**Background**
A lift-truck maker sells to warehouses and small plants that already store pallets in racking and want to run night shifts without drivers. They need an automated reach truck forklift that a person can also sit in and drive by hand. The maker is a steel fabricator and will build 150 trucks a year. It has no press tools or injection moulds, and none will be bought.

**Goals**
- Carry 1,400 kg at a load centre of 600 mm, up to a fork height of 2,000 mm. Still place 1,000 kg at 5,000 mm.
- Set a full pallet into a floor-level rack bay with no part of the truck but the forks entering the bay.
- Correct a pallet that stands 70 mm off line without moving the truck, and tilt the load back by 3 degrees.
- Travel at 1.8 m/s without a driver and lift the rated load at 0.35 m/s.
- Work 6 hours per charge at a mean draw of 3.5 kW from a 48 V supply, and recharge with nobody plugging it in.
- Let one person reach the whole top of the battery without dismantling the truck.

**Constraints**
- Pallets are 1,200 x 800 x 144 mm, entered from the 800 mm side. Fork arms must interchange to ISO 2328 class 2A.
- With the mast lowered, pass a doorway 3,000 mm high. Raise the forks to 1,500 mm under a ceiling of 3,300 mm.
- At most 1,500 mm wide, 2,800 mm long over the retracted forks, and 3,500 kg with the battery.
- Indoors, on level, dry concrete.
- Stability to ISO 22915-3, overhead protection to ISO 6055, battery ventilation to EN 62485-3.
- People must be detected at both ends of the truck. No single fault may disable a stop.

---

## What the load does to the truck

With the mast in, the load centre lies 405 mm ahead of the load wheels. Reached out it lies 905 mm ahead, which tips with 1,400 x 0.905 = 1,267 kg m. The battery is the best ballast: 939 kg, 742 mm behind that axle, gives 697 kg m back. A 90 kg steel block under the footwell adds to it.

Truck and load weigh 4,500 kg. If the two load wheels took all of it, each stub axle would carry 22 kN. At its 40 mm root, 36 mm from the tread's middle, that gives 126 MPa in plain bending. The bearing's shoulder there is drawn with a sharp inner corner, so its fillet and the fatigue life under shocks have to be worked out before release.

## Reaching into the bay, standing short in the aisle

| Choice | At the brief's limits | Result |
|---|---|---|
| Mast fixed ahead of the load wheels | Same wheelbase; mast and carriage are 255 mm deep, so the truck is about 3,130 mm long | Over 2,800 mm |
| Fixed mast, scissor reach on the carriage | Load centre 1,285 mm from the mast instead of 785; 17.6 kN m on the mast instead of 10.8 | Heavier rails at every height |
| Whole mast rolls 500 mm along the legs | 2,540 mm long; reached out, the fork face stands 60 mm beyond the leg scanners | Chosen |

The channels inside the legs leave 922 mm between them, so an 800 mm pallet passes with 61 mm each side.

## Five metres of lift under a three-metre door

Two stages with 2,900 mm rails and 535 mm of overlap lift 2,365 mm. The carriage adds about 2,150 mm, and the fork tops start at 60 mm. That ends near 4,575 mm, which is too low.

Three stages of 2,450 mm rail give 60 + 1,700 + 3,800 = 5,560 mm. A separate ram raises the carriage first. At the end of its stroke the crosshead's hose loop stands at 2,965 mm, still under the ceiling.

Two 45 mm rams raise the middle stage, and leaf chains raise the inner stage twice as far. The free-lift ram has a 65 mm plunger, so it moves at a lower pressure and goes first without a sequence valve.

## What each axis needs and gets

Moving masses and the drive wheel's load are estimates.

| Axis | Need | Available |
|---|---|---|
| Drive | 4,500 kg at 2% rolling drag, 171.5 mm radius: 151 N m | 6 kW motor through 20:1: 360 N m |
| Steering, standing | 17 kN x 0.5 x 135/4 mm: 287 N m | 300 N m rated, 500 peak |
| Reach | 1.5 kN to drag the battery, or about 1.1 kN to roll the laden mast | 25.5 kN out, 16.3 kN back at 130 bar |
| Main lift | 2 x (1,400 + 248 + 185) + 203 kg: 38 kN, 119 bar | 41 kN at 130 bar |
| Free lift | 2 x (1,400 + 248) kg: 32 kN, 97 bar | 43 kN at 130 bar |
| Tilt | 1,400 kg at 668 mm: 9.2 kN m, plus the forks | 41 kN x 323 mm: 13 kN m |
| Sideshift | 17.7 kN on the pads and 22.4 on the rod, friction 0.15: 6 kN | 9.6 kN |

The drive motor is bolted to the gear case's lid and swings with it. That keeps the gears in one oil-tight housing, but the motor leads must flex through 180 degrees. Taper roller bearings carry the wheel shaft, and a slewing ring carries the drive unit.

## A battery that hides under the console

The console covers 282 of the battery's 355 mm. A fixed battery would mean lifting the console off to water the cells. The battery therefore stands on a carrier that slides on bronze pads. Moving one lock pin couples it to the reach frame, which draws it out 350 mm, clear of console and roof.

The console's crests have 64 slots with 498 cm² of opening. EN 62485-3 asks 28 x 0.055 x 24 x 11.2 = 414 cm².

## Materials and making

At 150 trucks a year, plate cut from drawings suits almost everything. No process below needs a press tool or an injection mould; the castings, thermoformed covers and rotational mouldings need their own patterns and moulds.

| Pieces | Material | Process | What it asks of the shape |
|---|---|---|---|
| Skirt, shell, bulkhead | S235, 8 to 12 mm | Laser, roll, weld | Curves in one direction only |
| Posts, guard, reach frame | S355 | Laser, roll or bend, weld | Flat or singly curved plates that meet at weldable edges |
| 50 mm mast ties | S355 | Flame cut | Plain outlines |
| Mast rails, reach channels | S355 | One rolled channel, sawn and drilled | The same 140 x 44 mm section for all eight |
| Gear case | Ductile iron | Sand cast, machined | 1.2 degrees of draft, stock on three faces |
| Wheel hubs | Cast iron | Sand cast, turned | Round sections |
| Motor cover, console | ABS | Thermoformed, routed | Drafted walls, rounded edges |
| Oil tank, binnacle | HDPE | Rotational moulding | Even walls, large radii |
| Chain sheaves | C45 | Turned, hardened, ground | Hard treads |
| Valve block | 6061-T6 | Sawn, milled, drilled | Straight galleries with plugs |
| Roof box | DC01, 2 mm | Laser, fold | Open lips for the door |

Motors, pump, cylinders, chains, bearings, forks, battery, seat, scanners and controllers are bought.

## Hoses and leads across moving stages

An energy chain lies on its side across the reach stroke at R 90. The lift hose needs 75 mm inside its bend; the chain gives 81.5 mm and the mast pulley 79.5 mm. A second pulley on the crosshead takes the carriage's lines.

Bumpers, stop buttons and three scanners, one at the drive end and one on each leg, feed a two-channel safety relay. Its outputs reach contactors, inverters and brake without passing through a controller.

## Building and servicing it

1. Weld and paint the chassis and guard, then fit the load wheels.
2. Fit the reach cylinder, electronics, tank, valve block and pump, then lower in the finished drive unit and screw in the valve cartridges.
3. Add floor, seat and covers, and slide in the battery.
4. Roll in the reach frame from the fork end and pin the cylinder's rod to it.
5. Nest the mast stages, add carriage and forks, then shim and bolt the mast to the frame.
6. Lay hoses, add the roof box, bleed, calibrate and load-test.

A hatch opens over the oil filler, filter, fuses and emergency lowering valve.

## Check against the brief

| Target | Verdict |
|---|---|
| 1,400 kg to 2,000 mm; 1,000 kg at 5,000 mm | Height met. Lift force not yet shown: with 1,400 kg the main rams have 9% in hand over estimated masses, without friction. Weigh the stages and work out the friction; if the force falls short, the rams must be larger or the pressure higher. Planned limits are 1,400 kg to 2,200 mm and 1,150 kg at full height; stability to be tested |
| Only forks and load enter the bay | Met, by 60 mm |
| 70 mm correction, 3 degrees back | Met: 80 mm each way, 4 degrees |
| 1.8 m/s; 0.35 m/s lift | 2.0 and 0.40 m/s by calculation; to be tested |
| 6 hours at 3.5 kW | Met with a new battery, 80% discharged: 48 V x 560 Ah x 0.8 / 3.5 kW = 6.1 h. An aged one will fall short: does the buyer accept a top-up at the charging plate within the shift, or want a larger battery in a longer, heavier truck with more console vents? |
| Unattended charging | Side contact plate; docking to be tested |
| Battery access | Met: it comes out 350 mm; console and plug reach over 342 mm of it |
| Pallets and fork arms | Met: the lowered blades lie 20 to 60 mm above the floor, on class 2A bars |
| Doorway and ceiling | Met: 2,722 mm travelling, 2,965 mm at full free lift |
| Width, length, mass | Met: 1,345 mm, 2,540 mm, about 3,100 kg |
| ISO 22915-3 | To be tested: estimated 6.2% and 5.5% forward margin, about 1 lost to mast bending, 4 required. If the test falls short, ballast must be added; the mass limit leaves about 400 kg |
| ISO 6055 | No opening passes a 150 mm ball; drop test to be done |
| EN 62485-3 | Met on vent area |
| Detection and stops | Detection and stop circuits have two channels; fault tests to be done. Single-fault stop missed mechanically: without a driver, one brake on one wheel stops the truck |

These weak spots remain, and the model still lacks the automatic working of the drum brakes:

- **Braking:** without a driver a single brake on the drive wheel stops the truck, so one mechanical fault can disable the stop. A load reached out also takes weight off that wheel. The safety relay then holds the truck to 0.3 m/s. Before release the load wheels' drum brakes, which only the pedal works now, must also come on by themselves when the safety relay trips or the power fails, and alone stop the laden truck within the scanners' field without tipping it, even with the load high and reached out. The spring that applies them, its release and its force have to be worked out.
- **Stability:** the margin depends on a pressure sensor that enforces the load limits. If only the truck controller read it, one fault there could let an overload be lifted or reached out. Both its channels therefore feed the safety relay too, on two of its four analogue inputs; the height sensor has the others. At an overload, or when the channels disagree, the relay takes the torque off the pump: lifting and reaching out stop, while lowering and travel stay. The fault tests must cover this.
- **Fork frame:** at full sideshift it passes between the legs with 13 mm to spare, so the controller centres it before lowering.
- **Rail wear:** the front reach rollers press on the S355 channels with an estimated 740 MPa. Line contact starts to yield S355 near 1.7 x 355 = 600 MPa. Track wear needs an endurance test before release, and if the tracks keep wearing, a harder channel steel or hardened running strips.

design.py (build123d, millimetres) builds the pieces and their assembly, and ends with product, the parts list, where each made piece names the folder of its shop programs. Its other words: bodies: what moves as one, the first standing still; joins: how the copies of a body hold; joints: a tree, each at 0 in the pose drawn; after: joints that move first; lifts_off: kept on by its weight, or free to be pulled out; loose: taken away before the rest moves; stops: copies that meet at the end of a range; loops: pins that close a linkage; couples: gears, screws, belts and cables; rolls: how it runs on the floor; cables: drawn only; order: each copy with the way it comes from, and how far; show: about six seconds of the product at work; set: formed after fitting; along: threaded on before the wire is fixed; carries: the load of its use; yearly: how many are made in a year; spec: the ratings, loads, sizes and flows of such a product; drives: what moves each axis; tools: tool points with their payload; unit: two parts of one bought reducer or screw; tolerances: datums, sizes and fits that matter, by piece. Part 1 of 7:

FILE: design.py
"""Automated reach truck, 1,400 kg at 600 mm. The drive end faces -y, the forks +y, the seat stands at +x."""

import math
from functools import cache

from build123d import *


# ---------------------------------------------------------------- sizes
SEAT_FIT, PLASTIC_FIT, BOND = 0.025, 0.09, 0.1  # on the diameter: interference of bearings in metal (N7, m5) and in acetal; bond coat under a tread
# Chassis
HALF, SKIRT_T, SKIRT_Z, LEG_Z = 625, 12, 65, 205
NOSE, BOW_R, BOW_ANGLE, CORNER_R = 100, 1000, 26, 130  # the drive end in plan: flat, bow, corner
SHELL_IN, SHELL_T, SEAM_X, WELD_GAP = 8, 8, -47, 0.06
BODY, WALL = HALF - SHELL_IN, HALF - SHELL_IN - SHELL_T  # the shell's outer and inner face
BULKHEAD, BULKHEAD_T, BULKHEAD_Z, BODY_END = 550, 10, 1110, 570
BULKHEAD_BACK = BULKHEAD + BULKHEAD_T
LEG_START, LEG_W, LEG_WALL, LEG_R = 240, 120, 10, 12
LEG_X, LEG_MID = HALF - LEG_W, (SKIRT_Z + LEG_Z) / 2
STEER_Y, WHEELBASE = 225, 1275
AXLE_Y = STEER_Y + WHEELBASE
LOAD_D, LOAD_W, LOAD_RIM, GUARD_R, GUARD_T, AXLE_PLATE_T = 285, 100, 230, 150, 6, 15
LOAD_X, LEG_END = HALF - LOAD_W, AXLE_Y - GUARD_R - GUARD_T
CHANNEL_START, CHANNEL_END, LEG_NOSE = 265, 1645, 1660
LEG_WAYS, BRAKE_PIPE = (595, 264), (LEG_X + 12.5, 180, 78)  # x and y of the rear way into the leg; x, height in the leg, radius at the brake
LEG_SCANNER, LEG_SCANNER_BOLTS = (HALF - LEG_W / 2, 125), (-25, 25)
COUNTERWEIGHT = (-425, 85, 470, 150)  # outer face, from, to, thickness
CHARGER, CHARGER_SCREWS, CHARGER_INLET, CHARGER_T = (485, 357), [(u, v) for u in (-60, 60) for v in (-66, 66)], -45, 18
FLOOR_Z, FLOOR_T, MAT_T = 438, 6, 4
CABLE_WAYS = [(-205, -150, 214, 254), (-148, -50, 385, 462), (-470, -400, 1010, 1070)]  # in the bulkhead
# Edges that run round the body: (length along the skirt from the centre line, height)
RIGHT_SWEEP = [(-60, 448), (30, 448), (110, 464), (252, 515), (379, 594), (525, 707), (640, 810), (714, 885), (793, 968), (893, 1040), (983, 1072), (1075, 1078)]
LEFT_SWEEP = [(30, 448), (150, 448), (270, 448), (400, 448), (520, 448), (585, 456), (650, 490), (697, 555), (718, 640), (735, 780), (750, 885), (803, 972), (870, 1024), (963, 1068), (1075, 1080)]
WING_SWEEP = [(-58, 628), (0, 626), (110, 658), (220, 722), (385, 856), (480, 942), (545, 1000)]
WING_RIVETS = [(455, 690), (515, 950)]
POST_CROWN = [(525, 2080), (545, 2100), (600, 2113), (680, 2110), (740, 2102), (900, 2100), (1100, 2100), (1350, 2100)]
# Guard
POST_START, POST_END, WINDOW_Z, WINDOW_ANGLES = 535, 245, (1520, 1925), (30, 66)
ROOF_END, ROOF_BAR_T, ROOF_BAR_H, ROOF_R, BEAM_Z, HOOP_Z, GRILLE_T = 850, 12, 70, 200, 2019, 2000, 8
ROOF_Z = HOOP_Z + ROOF_BAR_H
UNDER_ROOF = ROOF_Z - GRILLE_T
EYE, SLAT_ANGLES, SLAT_W, CROSS_STRIPS, STRIP_W = (250, -260), (-3, -17, -30, -42), 36, (420, 620), 55  # ISO 6055: no opening passes a 150 ball
RIB_X, RIB_H, SLAT_RIB_H = 312, 60, 45  # bars on edge under the grille
STOP_BUTTON, SIDE_UNIT, PANEL_HOLE = (283, 1370), (300, 1150), 22.5  # IEC 60947-5-1 panel hole
POST_SCREW_Z, POST_SCREW_ANGLES = 1430, (44, 68)
# Drive and steering, about the steering axis
DRIVE_D, DRIVE_W, DRIVE_RIM = 343, 135, 280
DRIVE_Z, LAY_X = DRIVE_D / 2, 105
CASE_TOP, LID_T, CASE_FACE, SNOUT_FACE = 388.5, 14.5, 150, -26
LID_TOP = CASE_TOP + LID_T
DRIVE_PLATE_Z, DRIVE_PLATE_T, BAY_X, BEARER_X = 408, 25, 225, 305
DRIVE_PLATE_TOP, SLEW_H = DRIVE_PLATE_Z + DRIVE_PLATE_T, 65
RING_Z, RING_W, GEAR_Z, GEAR_W = LID_TOP + SLEW_H, 28, 360, 24
STEER_MODULE, RING_TEETH, STEER_TEETH, STEER_ANGLE = 4, 72, 17, 45
STEER_CENTRES = STEER_MODULE * (RING_TEETH + STEER_TEETH) / 2
GEAR_MODULE, MOTOR_TEETH, LAY_TEETH, BEVEL_RATIO = 2, 22, 80, 5.5
HELIX = math.degrees(math.acos(GEAR_MODULE * (MOTOR_TEETH + LAY_TEETH) / 2 / LAY_X))
SLEW_INNER_CIRCLE, SLEW_OUTER_CIRCLE, COVER_CIRCLE, WHEEL_CIRCLE, MOTOR_H = 226, 280, 192, 100, 300
STAND_Z, STAND_T = 503, 10
SLEW_PILOT, RING_PILOT, STAND_PILOT, MOTOR_PILOT, PILOT_H, PILOT_R = 260, 250, 16, 40, 3, 0.6  # they set the steering gears' centres
STAND_FEET = [(0, -70), (0, 70), (62, 0)]
DRIVE_BOLTS = [(x, y) for x in (-265, 265) for y in (110, 255, 400)]
PILLAR, OIL_FILLER, OIL_DRAIN, TUB_R = (200, 140), (172, 0), (0, -78), (126, 100)
# Hydraulics and power
PUMP, PUMP_DECK_Z, DECK_T, MOUNT_CIRCLE, MOUNT_TURN, MOUNT_H = (440, 245), 325, 8, 206, 20, 20
TANK, TANK_WALL, SHELF_T = (333, 575, 376, BULKHEAD, 211, 655), 5, 6
FILTER, FILLER, STRAP_Z, SOCKET_H = (492, 425), (528, 478), 465, 8
SUCTION, SUCTION_PORT, STRAP_SCREWS = (PUMP[0], 263), 48, [(TANK[0] - 22, STRAP_Z), (TANK[1] + 16, STRAP_Z)]
TAIL_D, TAIL_L, TAIL_Y, PUMP_TAIL, TANK_TAIL, SUCTION_BEND = 32, 36, 338, 50, 19, 335  # the two hose tails point the same way, to -x
PRESSURE_ELBOW, PRESSURE_TURN, PRESSURE_RUN = 56, 35, 114
VALVE_BLOCK, VALVE_SIZE = (222, 540), (170, 90, 90)
VALVES, VALVE_SCREWS = [(x, 0) for x in (-54, -18, 18, 54)], [(-72, -28), (72, -28)]
GALLERIES, GALLERY_Y, FEED_X, WAYS = (36.5, 18.3), 20, 36, (2, 3, 4, 4)  # depths of pressure and return; ways of each cartridge
# Size 10 cartridge cavities C10-2, C10-3 and C10-4, 7/8-14 UNF. Depths count from the block's face
CAVITY_THREAD, CAVITY_RECESS, CAVITY_CORE, CAVITY_NOSE = (22.225, 1.814, 14), (24, 2.5), (20.5, 22), 12
CAVITY_LANDS = {2: [(15.88, 33.3)], 3: [(17.46, 37.7), (15.88, 47.6)], 4: [(19.05, 37.7), (17.46, 53.7), (15.88, 63.5)]}
CAVITY_PORTS, PORT_D, CAVITY_CONE = {2: (18.3, 39), 3: (18.3, 34, 56), 4: (18.3, 34, 50, 74)}, 7, 20
SEALS = {2: (30.5,), 3: (28.3, 43.5), 4: (28, 43.5, 59.5)}
POWER_MODULES, MODULE_SCREWS = [(-530, 320), (-385, 320)], [(-55, -90), (55, 90), (-55, 90), (55, -90)]
CONTROLLERS, CONTROLLER_SCREWS = [(-85, 560), (45, 560)], [(0, -80), (0, 80)]
CONTACTOR, CONTACTOR_SCREWS = (-60, 310), [(-90, 0), (90, 0)]
HORN, REACH_SENSOR, FUSE_BOX, FAN = (-270, 290), (-305, 240), (472, 690), (60, 696)
SAFETY_BOX, MAST_SWITCH, EAR = (-272, 370), (-387, 198), 8
BOX_SCREWS, SWITCH_SCREWS, DEAD_MAN_SCREWS, LOCK_SCREWS = [(-25, 12), (25, 12)], [(-11, -21), (11, -21)], [(-44, 0), (44, 0)], [(0, -19), (0, 19)]
LOWERING_VALVE, CARRIER_SENSOR, BUFFERS = (540, 690), (-235, 232), [(-520, 980), (520, 980)]
FAN_SCREWS = [(u, v) for u in (-35.75, 35.75) for v in (-35.75, 35.75)]  # 80 mm fan
BATTERY_Y, BATTERY_Z, BATTERY_SIZE = 580, 270, (1223, 355, 784)  # DIN 43531 C tray
BATTERY_END, BATTERY_LOCK, BATTERY_PLUG = BATTERY_Y + BATTERY_SIZE[1], (890, 310), (-330, 894, 1068)
SOCKET_SCREWS = [(50, -15), (50, 15)]
CARRIER_TRAVEL, RUNNER, RUNNER_X, RUNNER_END, RUNNER_PADS = 350, 50, 550, 975, (600, 900)
CARRIER_PIN_Y, CATCH_X, CARRIER_LIP, STOP_TAB, STOP_TAB_X = 955, -386, (360, 68, 8), (50, 40, 8), 480
COUPLING_BAR, OVERTRAVEL = (40, 250, 65), 3
# Cab
HOOD_X, HOOD_Z, PLINTH_Z, COVER_T, DRAFT = -165, 727, 838, 4, 2.6
SEAT_Y, SEAT_PLATE_T = 310, 8
HATCH, HATCH_SCREWS = (443, 561, 385), [(460, 368), (544, 368)]  # from, to, front edge
CUSHION_PEGS = [(x, y) for x in (20, 200) for y in (-80, 80)]
SEAT_BOLTS, SEAT_PLATE_BOLTS = [(x, SEAT_Y + y) for x in (0, 250) for y in (-140, 140)], [(x, 770) for x in (0, 170, 340)]
CONSOLE_Z, CONSOLE_END, DESK_Z, CONSOLE_TOP = 1078, 862, 1160, 1240
CONSOLE_DRAFT, SCREEN_Z = 1.2, 1195
CONSOLE_SCREWS, BEARER_Y = [(x, 1100) for x in (-208, 200, 520)], CONSOLE_END - 2.25
JOYSTICKS, ISOLATOR, DISPLAY = [(-165, 625), (-95, 625)], (-200, 720), (-120, 765)
SERVICE_PLUG, FOOTWELL_CAP, RATING_PLATE = (-168, 1099), (-580, 740), (-88, 62, 1084, 1134)
VENT_SIZE, VENT_PITCH, LOW_CREST = (10, 80), 18, 1222
GAS_VENTS = [(x, y) for x in (*range(-482, -427, VENT_PITCH), *range(100, 587, VENT_PITCH)) for y in (695, 787)]  # in the console's two crests
SEAT_LEAD = (110, 620)
BINNACLE_SCREWS, BINNACLE_INLET, BINNACLE_OUTLET = [(-540, 940), (-540, 1050), (-320, 1064)], (-435, 1056), (SIDE_UNIT[0] + 22, SIDE_UNIT[1])
HAND_WHEEL, HAND_WHEEL_TILT = (-372, 400, 1203), 30
POCKET, POCKET_NOTCH = ((-495, 262, 1182), 34), ((-516, 256, 1142), 9)  # in the binnacle's shoulder: middle of the floor, radius
# The steering bracket, across and along the hand wheel's axis from the floor of its dish
WHEEL_FOOT, WHEEL_LIFT, WHEEL_SCREW_CIRCLE, COLUMN_TOP, COLUMN_HALF, COLUMN_T = 49, 8, 36, -5, 35, 8
COLUMN_LEG, COLUMN_BOLTS = [(52, -205, 14), (-24, -264, 14), (-97, -135, 14)], [(32, -195), (-24, -238), (-72, -135)]
SCREEN_SIDE_SCREWS, SCREEN_REAR_SCREWS = [(680, SCREEN_Z), (810, SCREEN_Z)], [(140, SCREEN_Z), (420, SCREEN_Z)]
FLOOR_SCREWS = [(-560, BULKHEAD - 20), (-260, BULKHEAD - 20), (20 - WALL, 270), (-88, 36)]
PEDALS, PEDAL_SCREWS, DEAD_MAN = [(-490, 475), (-490, 345)], [(-70, 0), (70, 0)], (-490, 225)
# Reach frame
RAIL_W, RAIL_H, RAIL_WALL, RAIL_L, STAGE_STEP = 140, 44, 15, 2450, 48  # one rolled channel for legs and mast
ROLLER_D, ROLLER_W, ROLLER_BORE, COLLAR, STUB_HOLE = 109.4, 28, 40, 4.3, 25
REACH, REACH_ROLLERS, REACH_START = 500, (330, 1075), 480
BEAM_X, BEAM_T, BASE_Z, BASE_T, FRAME_TOP = LEG_X - STAGE_STEP, 25, 70, 15, 188
BASE_TOP, CHEEK_X, CHEEK_T, CHEEK_TOP = BASE_Z + BASE_T, 322, 20, 720
REACH_X, REACH_EYES, LUG_Z, LUG_T, PIN_D, PIN_GRIP = 265, (130, 860), (95, 143), 12, 30, 60
LOOP_X, LOOP_Y, LOOP_R, LOOP_BEND, LOOP_END = -262, (600, 565), 90, 835, (36, 40, 76)  # the reach's energy chain lies on its side; fixed and moving end
LOOP_TOP = BASE_TOP + LOOP_END[2] + 3
LOOP_SCREWS = [(-27, 0), (27, 0)]
# Mast
MAST_X, MAST_Y = 295, 1120
MAST_BACK, MAST_FRONT = MAST_Y - RAIL_W / 2, MAST_Y + RAIL_W / 2
MIDDLE_X, INNER_X, CARRIAGE_X = (MAST_X - k * STAGE_STEP for k in (1, 2, 3))
MIDDLE_Z, INNER_Z, STAGE_ROLLERS, TIE_T = 100, 115, (70, 480), 50
FOOT_BOLTS = [(y, z) for y in (1085, 1155) for z in (270, 650)]
MAIN_LIFT, RAM, RAM_SEAT_T, RAM_HEAD_Z = 1900, (268, 978), 25, 2298  # stroke
BAND_Z, TOP_TIE_Z, SHEAVE_Z, CHAIN_R, CHAIN_BAR_Z = 2150, 2450, 2380, 57, 175
FREE_LIFT, FREE_RAM, FREE_SEAT_Z, FREE_HEAD_Z, FREE_LUG_Z = (-130, 1570), (-140, 990), 1000, 2008, 1800  # stroke
FREE_SHEAVE_Z, HOSE_R = FREE_HEAD_Z + SHEAVE_Z - RAM_HEAD_Z, 75
DRAG_CHAIN, TAKE_UP, LIFT_HOSE, CARRIAGE_HOSE, MAST_CABLE = 30, 58, 17, 12, 5.5  # the hoses are DN10 and DN6
FOOT_PAD_T, RUBBING_Z, TIE_RECESS = 25, RAIL_L - 30, 930
GUIDE_STRIP, SHOE_Z, SHOE_T, SHOE_SCREWS = (132, 175, 1520, 2430), 1600, 10, (135, 151)  # the crosshead's guide
FREE_ANCHOR = (FREE_RAM[0] + CHAIN_R + 6, FREE_RAM[1])
PULLEY, PULLEY_R, PULLEY_HALF, HANGER_T = (201, 940, 2350), 88, 31, 10  # the mast pulley; its radius is that of the hoses' centres
PULLEY_GROOVES = [(-24.25, 6.5, MAST_CABLE), (-5.5, 25, CARRIAGE_HOSE), (18.75, 17.5, LIFT_HOSE)]  # middle, width, line: cable, twin hose, lift hose
PULLEY_GRIP = PULLEY_HALF + 2 + 17
CHAIN_BAR_BOLTS = [(x, 1032) for x in (-150, -60, 60, 150)]
CHAIN_FOOT_Y, CHAIN_ARM_Y = 1030, (1016, MAST_BACK - 7)  # the main chains' lower anchors, and the chain bar's arms that hold them
# Carriage
PIVOT, CARRIAGE_ROLLERS, CARRIAGE_T, CARRIAGE_BACK, CARRIAGE_DECK_Z = (1237, 790), (310, 760), 25, 1066, 505
BARREL_D, BUSH_D, ROD_END = 80, 85, 36
CARRIAGE_IN = CARRIAGE_X - CARRIAGE_T
ARM_BOLTS = [(x, y) for x in (-70, 70) for y in (1095, 1140)]
TILT, TILT_X, TILT_EYES, SIDESHIFT, DIVERTER = (-2, 4), 55, [(1090, 400), (1170, 262)], 80, (0, 1115)
EYE_W, EYE_PIN, EYE_REACH, PAD_Z, KEEPER_SCREWS = 21, 20, 25, 271, (1236, 1254)
FORK_Z, FORK_X, FORK_SIZE, BAR_FACE = 150, 220, (1150, 80, 40), 1265
BAR_HALF, BAR_T, BAR_H, LIP, BAR_Z, BARS_HIGH = 340, 40, 100, (16, 13), FORK_Z + 76, 407  # ISO 2328 class 2A
BAR_BOLTS, BAR_BOLT_D, NOTCH_PITCH, FRAME_SIDE_T, BACKREST_TOP = (20, 67), 20, 55, 15, 1340
FRAME_BACK, SLATS, SLAT_PITCH, SLAT_T = MAST_FRONT + 15, 5, 128, 6  # ISO 3691-1: no gap in the backrest is over 150
LATCH_Y = -8.2
FORK_LOOP = (1195, 400)  # the fork sensors' leads: rear leg and foot of their hanging loop
BACKREST_Y = 1283
BACKREST_BOLTS = [(BACKREST_Y, 700), (BACKREST_Y, 750)]
# Automation kit
BOX_HALF, BOX_Y, BOX_Z, BOX_T, BOX_R = 420, (420, 720), (2170, 2645), 2, 4  # depth
BOX_MID, FOOT_X, FOOT_SCREWS = sum(BOX_Y) / 2, 345, (-100, 100)
FOOT_HOLES = [(x, BOX_MID + y) for x in (-FOOT_X, FOOT_X) for y in FOOT_SCREWS]
DOOR_SCREWS = [(x, z) for x in (-398, 398) for z in (2205, 2407, 2610)]
GEAR_FACE, GEAR_SCREWS, GLANDS = 432, [(-280, 452), (280, 452)], [(x, 600) for x in (*range(-300, -131, 28), 244, 272, 300, 216)]
DIN_RAILS, DIN_SCREWS = [(-50, 2465), (-130, 2290)], (-205, 205)
# PLC, safety relay, radio, terminal block, converter, computer: rail, place along it, size
RAIL_UNITS = [(0, -86, (130, 100, 78)), (0, -235, (45, 100, 115)), (0, -182, (40, 110, 90)), (0, 60, (120, 64, 52)), (1, -285, (60, 124, 118)), (1, -110, (220, 130, 76))]
END_BRACKET = (5, 50, 35)
BOARD, BOARD_SIZE, BOARD_SCREWS = (220, 2290), (100, 80, 1.6), [(x, y) for x in (-45, 45) for y in (-35, 35)]
SCANNER_SCREWS, ANTENNA_Z = [(x, BOX_MID + y) for x in (-43, 43) for y in (-43, 43)], 2470
CASE, CASE_SIZE, CASE_TURN, CASE_TILT, HANGER_U = (-437, 400, 1572), (320, 310, 60), 42, 19, -90
PANEL_SCREWS, CASE_BUTTON, CASE_INLET = [(u, v) for u in (-96, 96) for v in (-74, 74)], (125, 108), (-40, 62)
CAMERA, MONITOR, INDICATOR = (-350, 760), (-500, 690), (505, 330)
BRACKET_BOLTS, BUMPER_OUT, BUMPER_D, BUMPER_T, BUMPER_START, BUMPER_END = [(x, z) for x in (-86, 86) for z in (128, 177)], 670, 36, 6, 52, 1335
SKIRT_SCREWS, LEG_SCREWS, BRACKET_T, SKIRT_INLET = (80, 480), (-400, 400), 5, (60, 124)

# ---------------------------------------------------------------- features that many pieces share
CUT, KEEP = Mode.SUBTRACT, Mode.INTERSECT
X, Y, Z = Vector(1, 0, 0), Vector(0, 1, 0), Vector(0, 0, 1)
SIDES = (-1, 1)


def sin(degrees):
    return math.sin(math.radians(degrees))


def cos(degrees):
    return math.cos(math.radians(degrees))


def tan(degrees):
    return math.tan(math.radians(degrees))


def plan(z=0):
    """Sketch in x, y; extrude to +z."""
    return Plane.XY.offset(z)


def side(x=0):
    """Sketch in y, z; extrude to +x."""
    return Plane.YZ.offset(x)


def front(y=0):
    """Sketch in x, z; extrude to -y."""
    return Plane.XZ.offset(-y)


def outline(plane, corners):
    """A sketch through corners (u, v), or (u, v, radius) where one is rounded."""
    with BuildSketch() as sketch:
        turn = sum(a[0] * b[1] - a[1] * b[0] for a, b in zip(corners, [*corners[1:], corners[0]]))
        Polygon(*[c[:2] for c in corners][:: 1 if turn > 0 else -1], align=None)
        for u, v, *radius in corners:
            if radius and radius[0]:
                fillet(sketch.vertices().sort_by_distance((u, v, 0))[0], radius[0])
    return plane * sketch.sketch


def rect(u0, u1, v0, v1, r=0):
    return [(u0, v0, r), (u1, v0, r), (u1, v1, r), (u0, v1, r)]


def both(half):
    """An outline that is symmetric about u = 0, from its half at u > 0."""
    return [*half, *[(-c[0], *c[1:]) for c in half[::-1]]]


def grid(us, vs):
    return [(u, v) for u in us for v in vs]


def circle(diameter, count, first=0, centre=(0, 0)):
    return [(centre[0] + diameter / 2 * cos(first + 360 * k / count), centre[1] + diameter / 2 * sin(first + 360 * k / count)) for k in range(count)]


def slab(plane, corners, thickness, mode=Mode.ADD):
    extrude(outline(plane, corners), amount=thickness, dir=plane.z_dir, mode=mode)


def block(x0, x1, y0, y1, z0, z1, r=0, mode=Mode.ADD):
    """A box with upright edges of radius r."""
    slab(plan(z0), rect(x0, x1, y0, y1, r), z1 - z0, mode)


def rounds(plane, centres, diameter, length, mode=Mode.ADD):
    """Round bosses that stand on the plane."""
    with BuildSketch() as sketch:
        with Locations(*centres):
            Circle(diameter / 2)
    extrude(plane * sketch.sketch, amount=length, dir=plane.z_dir, mode=mode)


def holes(plane, centres, diameter, depth):
    rounds(plane, centres, diameter, depth, CUT)


def turned(profile, plane=Plane.XY, mode=Mode.ADD):
    """A profile of (radius, height) revolved about the plane's normal."""
    section = Plane(plane.origin, plane.x_dir, -plane.y_dir)
    revolve(outline(section, profile), Axis(plane.origin, plane.z_dir), mode=mode)


def hexagon(plane, centres, flats, length, mode=Mode.ADD):
    for centre in centres:
        slab(plane, circle(flats / cos(30), 6, 0, centre), length, mode)


def folded(plane, path, thickness, radius, width, mode=Mode.ADD):
    """Bent sheet: path is one face in section, and the metal lies to its left. radius is the inside one."""
    points = [Vector(*p) for p in path]
    ways = [(b - a).normalized() for a, b in zip(points, points[1:])]
    near, far = [], []
    for point, a, b in zip(points, [ways[0], *ways], [*ways, ways[-1]]):
        bend, inner = a.cross(b).Z, point + Z.cross(a + b) * (thickness / (1 + a.dot(b)))
        radii = (0, 0) if abs(bend) < 1e-6 else (radius + thickness, radius) if bend > 0 else (radius, radius + thickness)
        near.append((point.X, point.Y, radii[0]))
        far.append((inner.X, inner.Y, radii[1]))
    slab(plane, near + far[::-1], width, mode)


def smooth(sections, mode=Mode.ADD, ruled=False):
    """A loft through (plane, corners) sections."""
    loft([outline(plane, corners).face() for plane, corners in sections], ruled=ruled, mode=mode)


def at(x=0, y=0, z=0, way=Z, across=None):
    """A place whose own z points along way."""
    way = Vector(way)
    return Plane((x, y, z), across or (Y if abs(way.X) > 0.9 else X), way).location


def on(plane, centres, flip=False):
    """Places on a plane, with their own z along its normal, or against it."""
    return [plane.location * Pos(u, v) * Rot(180 * flip, 0, 0) for u, v in centres]


def other_hand(part):
    with BuildPart() as hand:
        add(part.mirror(Plane.YZ))
    return hand.part


def shaft(profile, c=0.5):
    """A turned piece with its outer corners broken."""
    turn = sum(a[0] * b[1] - a[1] * b[0] for a, b in zip(profile, [*profile[1:], profile[0]]))
    points, broken = [Vector(*p) for p in profile], []
    for before, here, after in zip([points[-1], *points], points, [*points[1:], points[0]]):
        a, b = (here - before).normalized(), (after - here).normalized()
        square = here.X > 0 and a.cross(b).Z * turn > 0 and abs(a.dot(b)) < 0.01
        broken += [here - a * c, here + b * c] if square else [here]
    turned([(p.X, p.Y) for p in broken])


# ---------------------------------------------------------------- the body's outline in plan
BOW_LINK = (HALF - NOSE - CORNER_R - (BOW_R - CORNER_R) * sin(BOW_ANGLE)) / cos(BOW_ANGLE)
CORNER = Vector(HALF - CORNER_R, BOW_R * (1 - cos(BOW_ANGLE)) + BOW_LINK * sin(BOW_ANGLE) + CORNER_R * cos(BOW_ANGLE))


def bow(inset):
    """The two rounded corners of the right half, so far inside the skirt's face."""
    x = NOSE + (BOW_R - inset) * tan(BOW_ANGLE / 2)
    return [(x, inset, BOW_R - inset), (HALF - inset, inset + (HALF - inset - x) * tan(BOW_ANGLE), CORNER_R - inset)]


def station(length, inset):
    """The point so far along the skirt from the centre line, and so far inside it."""
    point, heading, left = Vector(min(length, NOSE), 0), 0, max(length - NOSE, 0)
    for run, radius in ((math.radians(BOW_ANGLE) * BOW_R, BOW_R), (BOW_LINK, 0), (math.radians(90 - BOW_ANGLE) * CORNER_R, CORNER_R), (math.inf, 0)):
        step = min(left, run)
        turn = math.degrees(step / radius) if radius else 0
        chord = 2 * radius * sin(turn / 2) if radius else step
        point += Vector(cos(heading + turn / 2), sin(heading + turn / 2)) * chord
        heading, left = heading + turn, left - step
    return point + Vector(-sin(heading), cos(heading)) * inset


def bowed(inset, thickness, start, end, z0, z1):
    """Rolled plate from x = start round the right corner to y = end; with no start, round both corners."""
    outer, inner = ([*bow(i), (HALF - i, end)] for i in (inset, inset + thickness))
    if start is None:
        outer, inner = ([(-c[0], *c[1:]) for c in half[::-1]] + half for half in (outer, inner))
    else:
        outer, inner = [(start, inset), *outer], [(start, inset + thickness), *inner]
    slab(plan(z0), outer + inner[::-1], z1 - z0)


def cut_across(length, way, sign=1):
    """Takes off all that lies before (way = -1) or beyond (1) a square cut through the bow."""
    a, b = station(length, -60), station(length, 160)
    slab(plan(0), [(sign * x, y) for x, y in ((a.X, a.Y), (b.X, b.Y), (b.X, 1500), (way * 900, 1500), (way * 900, -200), (a.X, -200))], 2200, CUT)


def cut_sweep(rows, way, lift=0):
    """Takes off what lies above (way = 1) or below (-1) a flowing edge, square to the plate."""
    points = [Vector(s, z + lift) for s, z in rows]
    for _ in range(3):
        points = [points[0], *(a + (b - a) * f for a, b in zip(points, points[1:]) for f in (0.25, 0.75)), points[-1]]
    run = [sum((b - a).length for a, b in zip(points, points[1 : k + 1])) for k in range(len(points))]
    rails = [Edge.make_spline([station(p.X, inset) + Z * p.Y for p in points], parameters=run) for inset in (-4, 28)]
    add(Solid.extrude(Face.make_surface_from_curves(*rails), Z * way * 1200), mode=CUT)


# ---------------------------------------------------------------- chassis and guard
SKIRT_HOLES = [(s * station(k, SKIRT_T / 2).X, station(k, SKIRT_T / 2).Y) for s in SIDES for k in SKIRT_SCREWS]
LEG_CENTRE, LEG_LENGTH = (LEG_START + LEG_END) / 2, LEG_END - LEG_START
BRAKE_BOLTS = circle(100, 4, 45)
POST_SPOTS = [Plane(CORNER + ray * (CORNER_R - SHELL_IN) + Z * POST_SCREW_Z, Z, ray) for a in POST_SCREW_ANGLES for ray in [Vector(sin(a), -cos(a))]]


@cache
def make_skirt():
    with BuildPart() as skirt:
        bowed(0, SKIRT_T, None, LEG_START, SKIRT_Z, LEG_Z)
        holes(front(SKIRT_T), BRACKET_BOLTS, 8, SKIRT_T)
        holes(front(SKIRT_T), [SKIRT_INLET], 15, SKIRT_T)  # scanner and bumper leads
        holes(plan(SKIRT_Z), SKIRT_HOLES, 6, 14)
    return skirt.part


@cache
def make_shell(hand):
    with BuildPart() as shell:
        bowed(SHELL_IN, SHELL_T, hand * SEAM_X, BODY_END, LEG_Z, BULKHEAD_Z)
        cut_sweep(RIGHT_SWEEP if hand > 0 else LEFT_SWEEP, 1)
        if hand < 0:
            holes(side(WALL), spread([CHARGER], CHARGER_SCREWS), 6, SHELL_T)
            holes(side(WALL), spread([CHARGER], [(CHARGER_INLET, 0)]), 25, SHELL_T)
    return shell.part if hand > 0 else other_hand(shell.part)


@cache
def make_post(hand):
    """Guard post with its side cheek and roof arm."""
    cheek = [(POST_END, 1185, 15), (335, 1250, 150), (ROOF_END, 1228, 15)] if hand > 0 else [(POST_END, 1185, 15), (560, 1205, 1500), (790, 1188, 120), (ROOF_END, 1140, 15)]
    y, z = STOP_BUTTON
    tab = [(POST_END, z + 35), (y + 35, z + 35, 6), (y + 35, z - 35, 6), (POST_END, z - 35)]
    middle, half = sum(WINDOW_ANGLES) / 2, (WINDOW_ANGLES[1] - WINDOW_ANGLES[0]) / 2
    ray = Vector(sin(middle), -cos(middle))
    with BuildPart() as post:
        bowed(SHELL_IN, SHELL_T, 0, ROOF_END, FLOOR_Z, 2120)
        cut_across(POST_START, -1)
        cut_sweep(POST_CROWN, 1)
        cut_sweep(RIGHT_SWEEP if hand > 0 else LEFT_SWEEP, -1, WELD_GAP)
        slab(side(WALL), rect(BODY_END, 900, 0, CONSOLE_Z + 4), SHELL_T, CUT)
        slab(side(WALL), [(900, 2150), (700, 2150), (560, 1992, 30), (POST_END, 1992, 20), *tab, *cheek, (ROOF_END, 1100), (900, 1100)], SHELL_T, CUT)
        smooth([(Plane(CORNER + ray * d, Z.cross(ray), ray), rect(-d * tan(half), d * tan(half), *WINDOW_Z, 16)) for d in (100, 130)], CUT, ruled=True)
        holes(side(WALL), [STOP_BUTTON], PANEL_HOLE, SHELL_T)
        holes(side(WALL), [SIDE_UNIT], 8, SHELL_T)
        holes(side(WALL), [(SIDE_UNIT[0] + 22, SIDE_UNIT[1])], 9, SHELL_T)
        if hand > 0:
            holes(side(WALL), SCREEN_SIDE_SCREWS, 5, SHELL_T)
            for y, z in grid((294, 415, 612, 728), (1094, 1110, 1126)):  # vents
                slab(side(WALL), rect(y, y + 108, z, z + 8, 3), SHELL_T, CUT)
        else:
            for face in POST_SPOTS:  # for the roof harness's clips
                holes(face.offset(-SHELL_T - 1), [(0, 0)], 5, SHELL_T + 2)
    return post.part if hand > 0 else other_hand(post.part)


LINER_A, LINER_B = station(POST_START + 5, SHELL_IN + SHELL_T), Vector(WALL, POST_END - 4)


@cache
def make_post_liner():
    """Closes the post to a hollow section."""
    with BuildPart() as liner:
        slab(front(SHELL_T / 2), rect(0.2, (LINER_B - LINER_A).length - 0.2, 460, BEAM_Z - 4), SHELL_T)
        slab(front(SHELL_T / 2), rect(31, 106, *WINDOW_Z, 16), SHELL_T, CUT)
    return liner.part


def liner_place(hand):
    along = (LINER_B - LINER_A).normalized()
    foot = LINER_A + Z.cross(along) * SHELL_T / 2
    return at(hand * foot.X, foot.Y, 0, Z, (hand * along.X, along.Y, 0))


def spread(centres, offsets):
    return [(x + u, y + v) for x, y in centres for u, v in offsets]


@cache
def make_bulkhead():
    face = front(BULKHEAD_BACK)
    with BuildPart() as bulkhead:
        slab(face, rect(-WALL, WALL, LEG_Z, BULKHEAD_Z), BULKHEAD_T)
        holes(face, spread(POWER_MODULES, MODULE_SCREWS) + spread(CONTROLLERS, CONTROLLER_SCREWS) + spread([CONTACTOR], CONTACTOR_SCREWS), 6, BULKHEAD_T)
        holes(face, spread([VALVE_BLOCK], VALVE_SCREWS) + [HORN, REACH_SENSOR, CARRIER_SENSOR, SERVICE_PLUG, FOOTWELL_CAP, LOWERING_VALVE] + BUFFERS + STRAP_SCREWS + SEAT_PLATE_BOLTS, 8, BULKHEAD_T)
        holes(face, spread([SAFETY_BOX, FUSE_BOX], BOX_SCREWS) + spread([MAST_SWITCH], [(u, -v) for u, v in SWITCH_SCREWS]), 5, BULKHEAD_T)
        holes(face, COLUMN_HOLES, 9, BULKHEAD_T)
        holes(face, spread([FAN], FAN_SCREWS), 4, BULKHEAD_T)
        holes(face, [FAN], 76, BULKHEAD_T)
        holes(face, CONSOLE_SCREWS, 6, BULKHEAD_T)
        holes(face, BINNACLE_SCREWS, 6.6, BULKHEAD_T)
        for window in CABLE_WAYS:
            slab(face, rect(*window, 12), BULKHEAD_T, CUT)
    return bulkhead.part


@cache
def make_edge_guard(window):
    """Rubber U section round a cable way."""
    grown = lambda k: rect(*(v + k * s for v, s in zip(window, SIDES * 2)), 12 + k)
    with BuildPart() as guard:
        slab(front(BULKHEAD_BACK), grown(0), BULKHEAD_T)
        for y in (BULKHEAD, BULKHEAD_BACK + 1.5):
            slab(front(y), grown(4), 1.5)
        slab(front(BULKHEAD_BACK + 1.5), grown(-2), BULKHEAD_T + 3, CUT)
    return guard.part


@cache
def make_console_bearer():
    # Ties the two cheeks and carries the console's rear wall
    z = CONSOLE_SCREWS[0][1]
    with BuildPart() as bearer:
        block(-WALL, WALL, BEARER_Y - 35, BEARER_Y, z - 10, z + 10)
        holes(front(BEARER_Y), CONSOLE_SCREWS, 6, 12)
    return bearer.part


@cache
def make_plug_bracket():
    # Hangs from the console bearer, over the battery's way out
    (x, y, z), back = BATTERY_PLUG, BEARER_Y - 35
    with BuildPart() as bracket:
        folded(side(x), [(back - 6, CONSOLE_SCREWS[0][1] + 10), (back - 6, z - 6), (y + 28, z - 6)], 6, 6, 100)
        holes(plan(z - 6), spread([(x, y)], SOCKET_SCREWS), 6, 6)
    return bracket.part


@cache
def make_leg_tube():
    """Turned round, it is the left leg; the carrier's lock pin drops into that one."""
    half_w, half_h = LEG_W / 2, (LEG_Z - SKIRT_Z) / 2
    with BuildPart() as tube:
        slab(front(LEG_LENGTH / 2), rect(-half_w, half_w, -half_h, half_h, LEG_R), LEG_LENGTH)
        slab(front(LEG_LENGTH / 2), rect(LEG_WALL - half_w, half_w - LEG_WALL, LEG_WALL - half_h, half_h - LEG_WALL, LEG_R - LEG_WALL), LEG_LENGTH, CUT)
        holes(plan(-half_h), grid([half_w - 22], LEG_SCREWS), 6, LEG_WALL)
        top, middle = plan(half_h - LEG_WALL), HALF - half_w
        holes(top, [(LEG_WAYS[0] - middle, s * (LEG_CENTRE - LEG_WAYS[1])) for s in SIDES], 21, LEG_WALL)  # brake pipe and scanner lead
        lock = [(RUNNER_X - middle, LEG_CENTRE - CARRIER_PIN_Y)]
        holes(top, lock, 21, LEG_WALL)
        holes(plan(-half_h), lock, 19, LEG_WALL)  # the lock sensor looks up at the pin's tip
        holes(plan(-half_h), spread(lock, LOCK_SCREWS), 5, LEG_WALL)
    return tube.part


@cache
def make_leg_cap():
    # Closes the leg tube at the drive end
    half_w, half_h = (v / 2 - LEG_WALL - WELD_GAP for v in (LEG_W, LEG_Z - SKIRT_Z))
    with BuildPart() as cap:
        slab(front(6), rect(-half_w, half_w, -half_h, half_h, LEG_R - LEG_WALL), 6)
    return cap.part


def channel(length):
    """Rolled channel along z: the web's back lies on y = 0 and the flanges point to +y."""
    block(-RAIL_W / 2, RAIL_W / 2, 0, RAIL_H, 0, length)
    block(RAIL_WALL - RAIL_W / 2, RAIL_W / 2 - RAIL_WALL, RAIL_WALL, RAIL_H, 0, length, mode=CUT)


STOP_SCREW = (LEG_X - 30, CHANNEL_END - 12)


@cache
def make_reach_channel():
    with BuildPart() as rail:
        channel(CHANNEL_END - CHANNEL_START)
        holes(side(-RAIL_W / 2), [(LEG_X - STOP_SCREW[0], STOP_SCREW[1] - CHANNEL_START)], 10, RAIL_W)
    return rail.part


@cache
def make_axle_plate():
    low = SKIRT_Z - LOAD_D / 2
    with BuildPart() as plate:
        rounds(side(-AXLE_PLATE_T / 2), [(0, 0)], 2 * GUARD_R - WELD_GAP, AXLE_PLATE_T)
        slab(side(-AXLE_PLATE_T / 2), rect(WELD_GAP / 2 - GUARD_R, 0, low, 0), AXLE_PLATE_T)
        slab(side(-AXLE_PLATE_T / 2), rect(-GUARD_R, CHANNEL_END - AXLE_Y, low, GUARD_R), AXLE_PLATE_T, KEEP)
        slab(side(-AXLE_PLATE_T / 2), rect(0, LEG_NOSE - AXLE_Y, low, 38), AXLE_PLATE_T)
        holes(side(-AXLE_PLATE_T / 2), [(0, 0)], 50.4, AXLE_PLATE_T)
        holes(side(-AXLE_PLATE_T / 2), BRAKE_BOLTS, 8, AXLE_PLATE_T)
        holes(front(LEG_NOSE - AXLE_Y), [(0, LEG_SCANNER[1] + v - LOAD_D / 2) for v in LEG_SCANNER_BOLTS], 6, 14)
        start, end = BRAKE_PIPE[1] - LOAD_D / 2, BRAKE_PIPE[2]  # the brake pipe lies sunk in a slot
        slab(side(-AXLE_PLATE_T / 2), [(-GUARD_R, start + 8), (-126, start + 8, 10), (-86, end + 8, 26), (12, end + 8, 7), (12, end - 8, 7), (-80, end - 8, 10), (-120, start - 8, 26), (-GUARD_R, start - 8)], AXLE_PLATE_T, CUT)
    return plate.part


@cache
def make_wheel_guard():
    wrap, back = 124, -GUARD_R
    knee = GUARD_R * tan(wrap / 2)
    with BuildPart() as guard:
        folded(side(-LEG_W / 2), [(back, SKIRT_Z - LOAD_D / 2), (back, knee), (back + (knee + 12) * sin(wrap), knee + (knee + 12) * cos(wrap))], GUARD_T, GUARD_R, LEG_W)
        rise = BRAKE_PIPE[1] - LOAD_D / 2
        for x in (s * (HALF - LEG_W / 2 - BRAKE_PIPE[0]) for s in SIDES):  # the brake pipe passes the inner one
            holes(Plane((x, 0, 0), X, (0, -GUARD_R, rise)).offset(GUARD_R - 2), [(0, 0)], 11, GUARD_T + 4)
    return guard.part


@cache
def make_stub_axle():
    """From the channel's back outward; two 6208 bearings sit on it."""
    with BuildPart() as axle:
        shaft([(0, 0), (25, 0), (25, 15), (30, 15), (30, 25), (25, 25), (25, 34), (20, 34), (20, 102), (0, 102)])
        holes(plan(102 - 24), [(0, 0)], 12, 24)
    return axle.part


@cache
def make_bay_wall():
    # Side wall of the drive bay
    with BuildPart() as wall:
        slab(side(-6), rect(station(BAY_X, SHELL_IN + SHELL_T).Y + 0.3, BULKHEAD, LEG_Z, DRIVE_PLATE_Z), 12)
        slab(side(-6), rect(425, 530, 222, 350, 20), 12, CUT)
    return wall.part


@cache
def make_drive_bearer():
    # Ledge for the drive plate
    half = (BEARER_X - BAY_X) / 2
    with BuildPart() as bearer:
        block(-half, half, 60, 440, 0, 25)
        holes(plan(0), [(0, y) for x, y in DRIVE_BOLTS if x > 0], 16, 25)
    return bearer.part


@cache
def make_counterweight():
    x, y0, y1, thickness = COUNTERWEIGHT
    with BuildPart() as weight:
        block(x, -BAY_X, y0, y1, 0, thickness, 20)
    return weight.part


MOUNTS = circle(MOUNT_CIRCLE, 3, MOUNT_TURN, PUMP)
PRESSURE_WAY = Vector(sin(PRESSURE_TURN), cos(PRESSURE_TURN))
PRESSURE_RISE = Vector(PUMP[0] + PRESSURE_ELBOW, PUMP[1]) + PRESSURE_WAY * PRESSURE_RUN


@cache
def make_pump_deck():
    # Carries the pump on three rubber mounts
    with BuildPart() as deck:
        slab(plan(0), [(BAY_X, 120), (470, 120, 20), (WALL, 262), (WALL, 372), (BAY_X, 372)], DECK_T)
        holes(plan(0), [PUMP], 150, DECK_T)
        holes(plan(0), MOUNTS, 8, DECK_T)
        block(PUMP[0] - TANK_TAIL - TAIL_L - 4, PUMP[0] + 32, PUMP[1] + 30, 400, 0, DECK_T, 8, CUT)  # the two hose tails pass
        block(PUMP[0] - PUMP_TAIL - TAIL_L - 6, PUMP[0], PUMP[1] - 24, PUMP[1] + 24, 0, DECK_T, 8, CUT)
        holes(plan(0), [tuple(PRESSURE_RISE)[:2]], 36, DECK_T)
    return deck.part


@cache
def make_tank_shelf():
    # The oil tank stands on it
    with BuildPart() as shelf:
        block(BAY_X, WALL, TANK[2] - 5, BULKHEAD, 0, SHELF_T)
        block(240, 310, 410, 520, 0, SHELF_T, 20, CUT)
    return shelf.part


@cache
def make_reach_anchor():
    # Clevis leaf for the reach cylinder's foot
    a, b = station(215, SKIRT_T), station(400, SKIRT_T)
    with BuildPart() as anchor:
        slab(plan(0), [(a.X, 0), (b.X, 0), (b.X, b.Y + 20), (REACH_X + 28, REACH_EYES[0] + 34, 25), (REACH_X - 34, REACH_EYES[0] + 34, 25), (a.X, a.Y + 20)], LUG_T)
        slab(plan(0), both([*bow(SKIRT_T + 0.2), (HALF - SKIRT_T - 0.2, 400)]), LUG_T, KEEP)
        holes(plan(0), [(REACH_X, REACH_EYES[0])], PIN_D + 0.4, LUG_T)
    return anchor.part


GUIDE_X = HALF - LEG_R


@cache
def make_battery_deck():
    # The carrier's floor. The lock pin stands in its outer hole; in the inner one it couples the carrier to the reach frame
    with BuildPart() as deck:
        slab(plan(-10), both([(GUIDE_X, BODY_END + 2), (GUIDE_X, RUNNER_END + 10, 10), (CHEEK_X + 33, RUNNER_END + 10, 10), (CHEEK_X + 33, BATTERY_END, 5)]), 10)
        holes(plan(-10), grid((-RUNNER_X, CATCH_X), [CARRIER_PIN_Y]), 21, 10)
    return deck.part


@cache
def make_carrier_runner():
    # Slides along the leg's greased top on two bronze pads
    with BuildPart() as runner:
        block(-RUNNER / 2, RUNNER / 2, BULKHEAD_BACK, RUNNER_END, 0, RUNNER)
        holes(plan(0), grid([0], RUNNER_PADS), 20, 10)
        holes(plan(0), [(0, CARRIER_PIN_Y)], 21, RUNNER)
    return runner.part


@cache
def make_coupling_bar():
    # Under the deck's inner hole: it holds the lock pin upright down to the reach frame's catch
    width, length, height = COUPLING_BAR
    with BuildPart() as bar:
        block(-width / 2, width / 2, RUNNER_END - length, RUNNER_END, -height, 0)
        holes(plan(-height), [(0, CARRIER_PIN_Y)], 20.5, height)
    return bar.part


@cache
def make_lock_sensor():
    """Its flange lies under the leg; it ends 4 below the tip of the lock pin when that is home."""
    with BuildPart() as sensor:
        block(-13, 13, -26, 26, -3, 0, 6)
        rounds(plan(0), [(0, 0)], 18, BATTERY_Z - 100 - 4 - SKIRT_Z)
        holes(plan(-3), LOCK_SCREWS, 5.5, 3)
    return sensor.part


@cache
def make_carrier_pin():
    with BuildPart() as pin:
        turned([(0, -100), (8, -100), (10, -96), (10, 0), (16, 0), (16, 5), (8, 9), (8, 26), (15, 30), (15, 42, 6), (0, 42)])
    return pin.part


@cache
def make_battery_guide():
    with BuildPart() as guide:
        slab(side(-4), [(BODY_END + 2, LEG_Z + 3), (BATTERY_END + 5, LEG_Z + 3), (BATTERY_END + 5, 343, 12), (820, 343, 80), (740, 282, 40), (BODY_END + 2, 282, 6)], 8)
        holes(side(-4), [BATTERY_LOCK], 11, 8)
    return guide.part


@cache
def make_floor_tab():
    # Takes a floor screw
    with BuildPart() as tab:
        block(-20, 20, -20, 20, -8, 0)
        holes(plan(-8), [(0, 0)], 8, 8)
    return tab.part


WING_IN, WING_T = SHELL_IN + SHELL_T + 0.2, 5
WING_SPOTS = [Plane(station(s, WING_IN) + Z * z, Z, station(s, 0) - station(s, WING_IN)) for s, z in WING_RIVETS]


@cache
def make_cover_wing():
    """The curved panel that shields the seat."""
    outer, inner = ([(HOOD_X - WING_T + k, 150), (HOOD_X - WING_T + k, WING_IN + k, 112 - k), bow(WING_IN + k)[0], tuple(station(560, WING_IN + k))[:2]] for k in (0, WING_T))
    with BuildPart() as wing:
        slab(plan(FLOOR_Z + FLOOR_T + MAT_T + 0.2), outer + inner[::-1], 560)
        cut_across(POST_START - 1, 1)
        block(-200, -50, 0, 200, WING_SWEEP[0][1], 1100, mode=CUT)
        cut_sweep(WING_SWEEP, 1)
        for face in WING_SPOTS:
            holes(face.offset(-WING_T - 1), [(0, 0)], 8, WING_T + 2)
    return wing.part


STAY_FOOT = LINER_A + Z.cross((LINER_B - LINER_A).normalized()) * SHELL_T
STAY_WAY = (station(440, WING_IN + WING_T + 1.7) - STAY_FOOT).normalized()
STAY = Plane(STAY_FOOT, STAY_WAY, Z)

@cache
def make_wing_stay():
    # Stands on the post liner's edge and takes the wing's two rivets
    spots = [STAY.to_local_coords(face.offset(-WING_T - 2).origin) for face in WING_SPOTS]
    with BuildPart() as stay:
        slab(front(1.5), [(-0.12, 670), (94, 670, 6), (94, 898, 6), (-0.12, 984)], 3)
        holes(front(1.5), [(round(p.X, 1), p.Z) for p in spots], 6.8, 3)
    return stay.part


ROOF_IN = SHELL_IN + SHELL_T + ROOF_BAR_T


@cache
def make_roof_beam():
    with BuildPart() as beam:
        bowed(SHELL_IN + SHELL_T, ROOF_BAR_T, None, LEG_START, BEAM_Z, BEAM_Z + ROOF_BAR_H)
        for hand in SIDES:
            cut_across(POST_START + 17, 1, hand)
    return beam.part


@cache
def make_roof_hoop():
    with BuildPart() as hoop:
        folded(plan(HOOP_Z), [(WALL, POST_END + 5), (WALL, ROOF_END), (-WALL, ROOF_END), (-WALL, POST_END + 5)], ROOF_BAR_T, ROOF_R - ROOF_BAR_T, ROOF_BAR_H)
    return hoop.part


CASE_WAY = Vector(sin(CASE_TURN) * cos(CASE_TILT), -cos(CASE_TURN) * cos(CASE_TILT), -sin(CASE_TILT))
CASE_FRAME = Plane(CASE, (cos(CASE_TURN), sin(CASE_TURN), 0), CASE_WAY)  # the touchscreen's face
HANGER_FOOT = CASE_FRAME.from_local_coords((HANGER_U, 0, -CASE_SIZE[2]))
HANGER = Plane((HANGER_FOOT.X, HANGER_FOOT.Y, UNDER_ROOF), (sin(CASE_TURN), -cos(CASE_TURN), 0), Z)
FLANGE_SCREWS = [(5, -24), (5, 24)]
HANGER_SCREWS = [tuple(HANGER.from_local_coords(p))[:2] for p in FLANGE_SCREWS]


@cache
def make_roof_grille():
    """The slats fan out from a point ahead of the drive end; two strips cross them under the roof box."""
    inset = ROOF_IN + WELD_GAP
    with BuildPart() as grille:
        slab(plan(0), both([*bow(inset), (HALF - inset, ROOF_END - ROOF_BAR_T - WELD_GAP, ROOF_R - ROOF_BAR_T)]), GRILLE_T)
        with BuildSketch() as openings:
            add(outline(plan(0), [(-455, 150, 30), (0, 75, 600), (490, 160, 30), (490, 790, 100), (-300, 790), (-300, 700), (-455, 700, 30)]))
            for angle in SLAT_ANGLES:
                with Locations(slat_place(angle)):
                    Rectangle(SLAT_W, 3000, mode=CUT)
            with Locations(*[(s * (FOOT_X - 8), 450) for s in SIDES]):
                Rectangle(76, 900, mode=CUT)
            with Locations(*grid([0], CROSS_STRIPS)):
                Rectangle(2 * FOOT_X, STRIP_W, mode=CUT)
        extrude([f for f in openings.faces() if f.area > 5000], amount=GRILLE_T, mode=CUT)
        holes(plan(0), FOOT_HOLES, 9, GRILLE_T)
        holes(plan(0), [CAMERA, MONITOR, INDICATOR, *HANGER_SCREWS], 8, GRILLE_T)
    return grille.part


def slat_place(angle, z=0):
    return Pos(*EYE, z) * Rot(0, 0, -angle)


def slat_rib_cuts(angle):
    """Along the slat from the eye: the rib's start on the roof beam and its end on the cross rib, each with its mitre."""
    centre, radius = Vector(NOSE - EYE[0], BOW_R - EYE[1]).rotate(Axis.Z, angle), BOW_R - ROOF_IN - WELD_GAP
    rise = math.sqrt(radius**2 - centre.X**2)
    return (centre.Y - rise, -math.degrees(math.atan(centre.X / rise))), ((CROSS_STRIPS[0] - ROOF_BAR_T / 2 - EYE[1]) / cos(angle), angle)


@cache
def make_slat_rib(angle):
    start, end = slat_rib_cuts(angle)
    with BuildPart() as rib:
        slab(plan(-SLAT_RIB_H), [(s * ROOF_BAR_T / 2, y + s * ROOF_BAR_T / 2 * tan(mitre)) for s, (y, mitre) in zip((-1, 1, 1, -1), (start, start, end, end))], SLAT_RIB_H)
    return rib.part


@cache
def make_roof_rib():
    # From the roof beam to the hoop, under the roof box's feet
    start = BOW_R - math.sqrt((BOW_R - ROOF_IN - WELD_GAP) ** 2 - (RIB_X + ROOF_BAR_T / 2 - NOSE) ** 2)
    end, nose = ROOF_END - ROOF_BAR_T, BEAM_Z - UNDER_ROOF
    with BuildPart() as rib:
        slab(side(-ROOF_BAR_T / 2), [(start, 0), (start, nose), (start + 100, -RIB_H, 100), (end, -RIB_H), (end, 0)], ROOF_BAR_T)
    return rib.part


CROSS_RIB = (2 * RIB_X - ROOF_BAR_T, RIB_H, ROOF_BAR_T)


# ---------------------------------------------------------------- load wheels
def tube(bore, diameter, z0, z1):
    turned([(bore / 2, z0), (diameter / 2, z0), (diameter / 2, z1), (bore / 2, z1)])


@cache
def make_ring(bore, diameter, width):
    """Caps, shims, bushes and plates."""
    with BuildPart() as ring:
        tube(bore, diameter, 0, width)
    return ring.part


@cache
def make_bearing(bore, diameter, width, outer, cup=0):
    """One ring of a rolling bearing. cup: the width of a taper roller bearing's outer ring, whose back lies on z = 0."""
    pitch, gap, end = (bore + diameter) / 4, 0.05 * outer, cup or width
    race = [(pitch + r + gap, min(width * f + gap * s, end)) for r, f, s in ((-1, 0, 0), (-1, 0.3, -1), (1, 0.3, -1), (1, 0.7, 1), (-1, 0.7, 1), (-1, 1, 0))]
    with BuildPart() as ring:
        if outer:
            turned([(diameter / 2 - 0.8, end), (diameter / 2, end - 0.8), (diameter / 2, 0.8), (diameter / 2 - 0.8, 0), *race])
        else:
            turned([(bore / 2 + 0.8, 0), *race, (bore / 2 + 0.8, width), (bore / 2, width - 0.8), (bore / 2, 0.8)])
    return ring.part


@cache
def make_tyre(diameter, rim, width):
    with BuildPart() as tyre:
        turned([((rim + BOND) / 2, 0), (diameter / 2 - 8, 0), (diameter / 2, 5, 6), (diameter / 2, width - 5, 6), (diameter / 2 - 8, width), ((rim + BOND) / 2, width)])
    return tyre.part


HUB_BORE, WHEEL_BEARINGS = (80 - SEAT_FIT) / 2, (14, 65)  # the tread's middle lies between the two
LOAD_HUB = [(85, 0), (LOAD_RIM / 2, 0), (LOAD_RIM / 2, LOAD_W), (100, LOAD_W), (92, LOAD_W - 5), (HUB_BORE, LOAD_W - 5), (HUB_BORE, 65), (35, 65), (35, 32), (HUB_BORE, 32), (HUB_BORE, 12)]
BRAKE_RECESS = [(49, 12), (50, 34), (53, 37), (78, 37), (81, 34)]  # as cast


@cache
def make_load_hub():
    """The brake drum is its inner recess; seats for two 6208 bearings."""
    with BuildPart() as hub:
        shaft([*LOAD_HUB, *BRAKE_RECESS, (85, 34)], 1)
    return hub.part


@cache
def make_spacer(bore, diameter, length):
    with BuildPart() as spacer:
        shaft([(bore / 2, 0), (diameter / 2, 0), (diameter / 2, length), (bore / 2, length)])
    return spacer.part


@cache
def make_hub_cap():
    with BuildPart() as cap:
        turned([(38, 0), (40.15, 0), (40.15, 16, 3), (0, 16), (0, 14), (38, 14, 2)])
    return cap.part


@cache
def make_drum_brake():
    # Back plate, two shoes and the wheel cylinder
    with BuildPart() as brake:
        tube(144, 169, 4, 36)
        block(-24, 24, -90, 90, 4, 36, mode=CUT)
        tube(78, 166, 0, 4)
        rounds(side(-28), [(64, 17)], 24, 56)
        block(-26, 26, -78, -62, 4, 28)
        holes(plan(0), BRAKE_BOLTS, 9, 4)
    return brake.part


# ---------------------------------------------------------------- drive and steering
MOTOR_BOLTS = [(82 * cos(a), 82 * sin(a)) for a in (75, 140, -140, -75)]
MOTOR_STUDS = [(80 * cos(a), 80 * sin(a)) for a in (-40, -20, 0)]  # they stay under the plinth from lock to lock
SENSOR_OUTLETS = [(80 * cos(a), 80 * sin(a)) for a in (18, 30)]  # the speed and the safety encoder's leads, under the plinth likewise
SLEW_BOLTS, SLEW_OUTER_BOLTS = circle(SLEW_INNER_CIRCLE, 8, 22.5), circle(SLEW_OUTER_CIRCLE, 8, 22.5)
LID_DOWELS = [(0, -113), (-113, 0)]
LOBE_SCREWS = [(LAY_X + 93.5 * cos(a), 93.5 * sin(a)) for a in range(-80, 81, 40)]
COVER_BOLTS, WHEEL_BOLTS = circle(COVER_CIRCLE, 6), circle(WHEEL_CIRCLE, 5, 90)
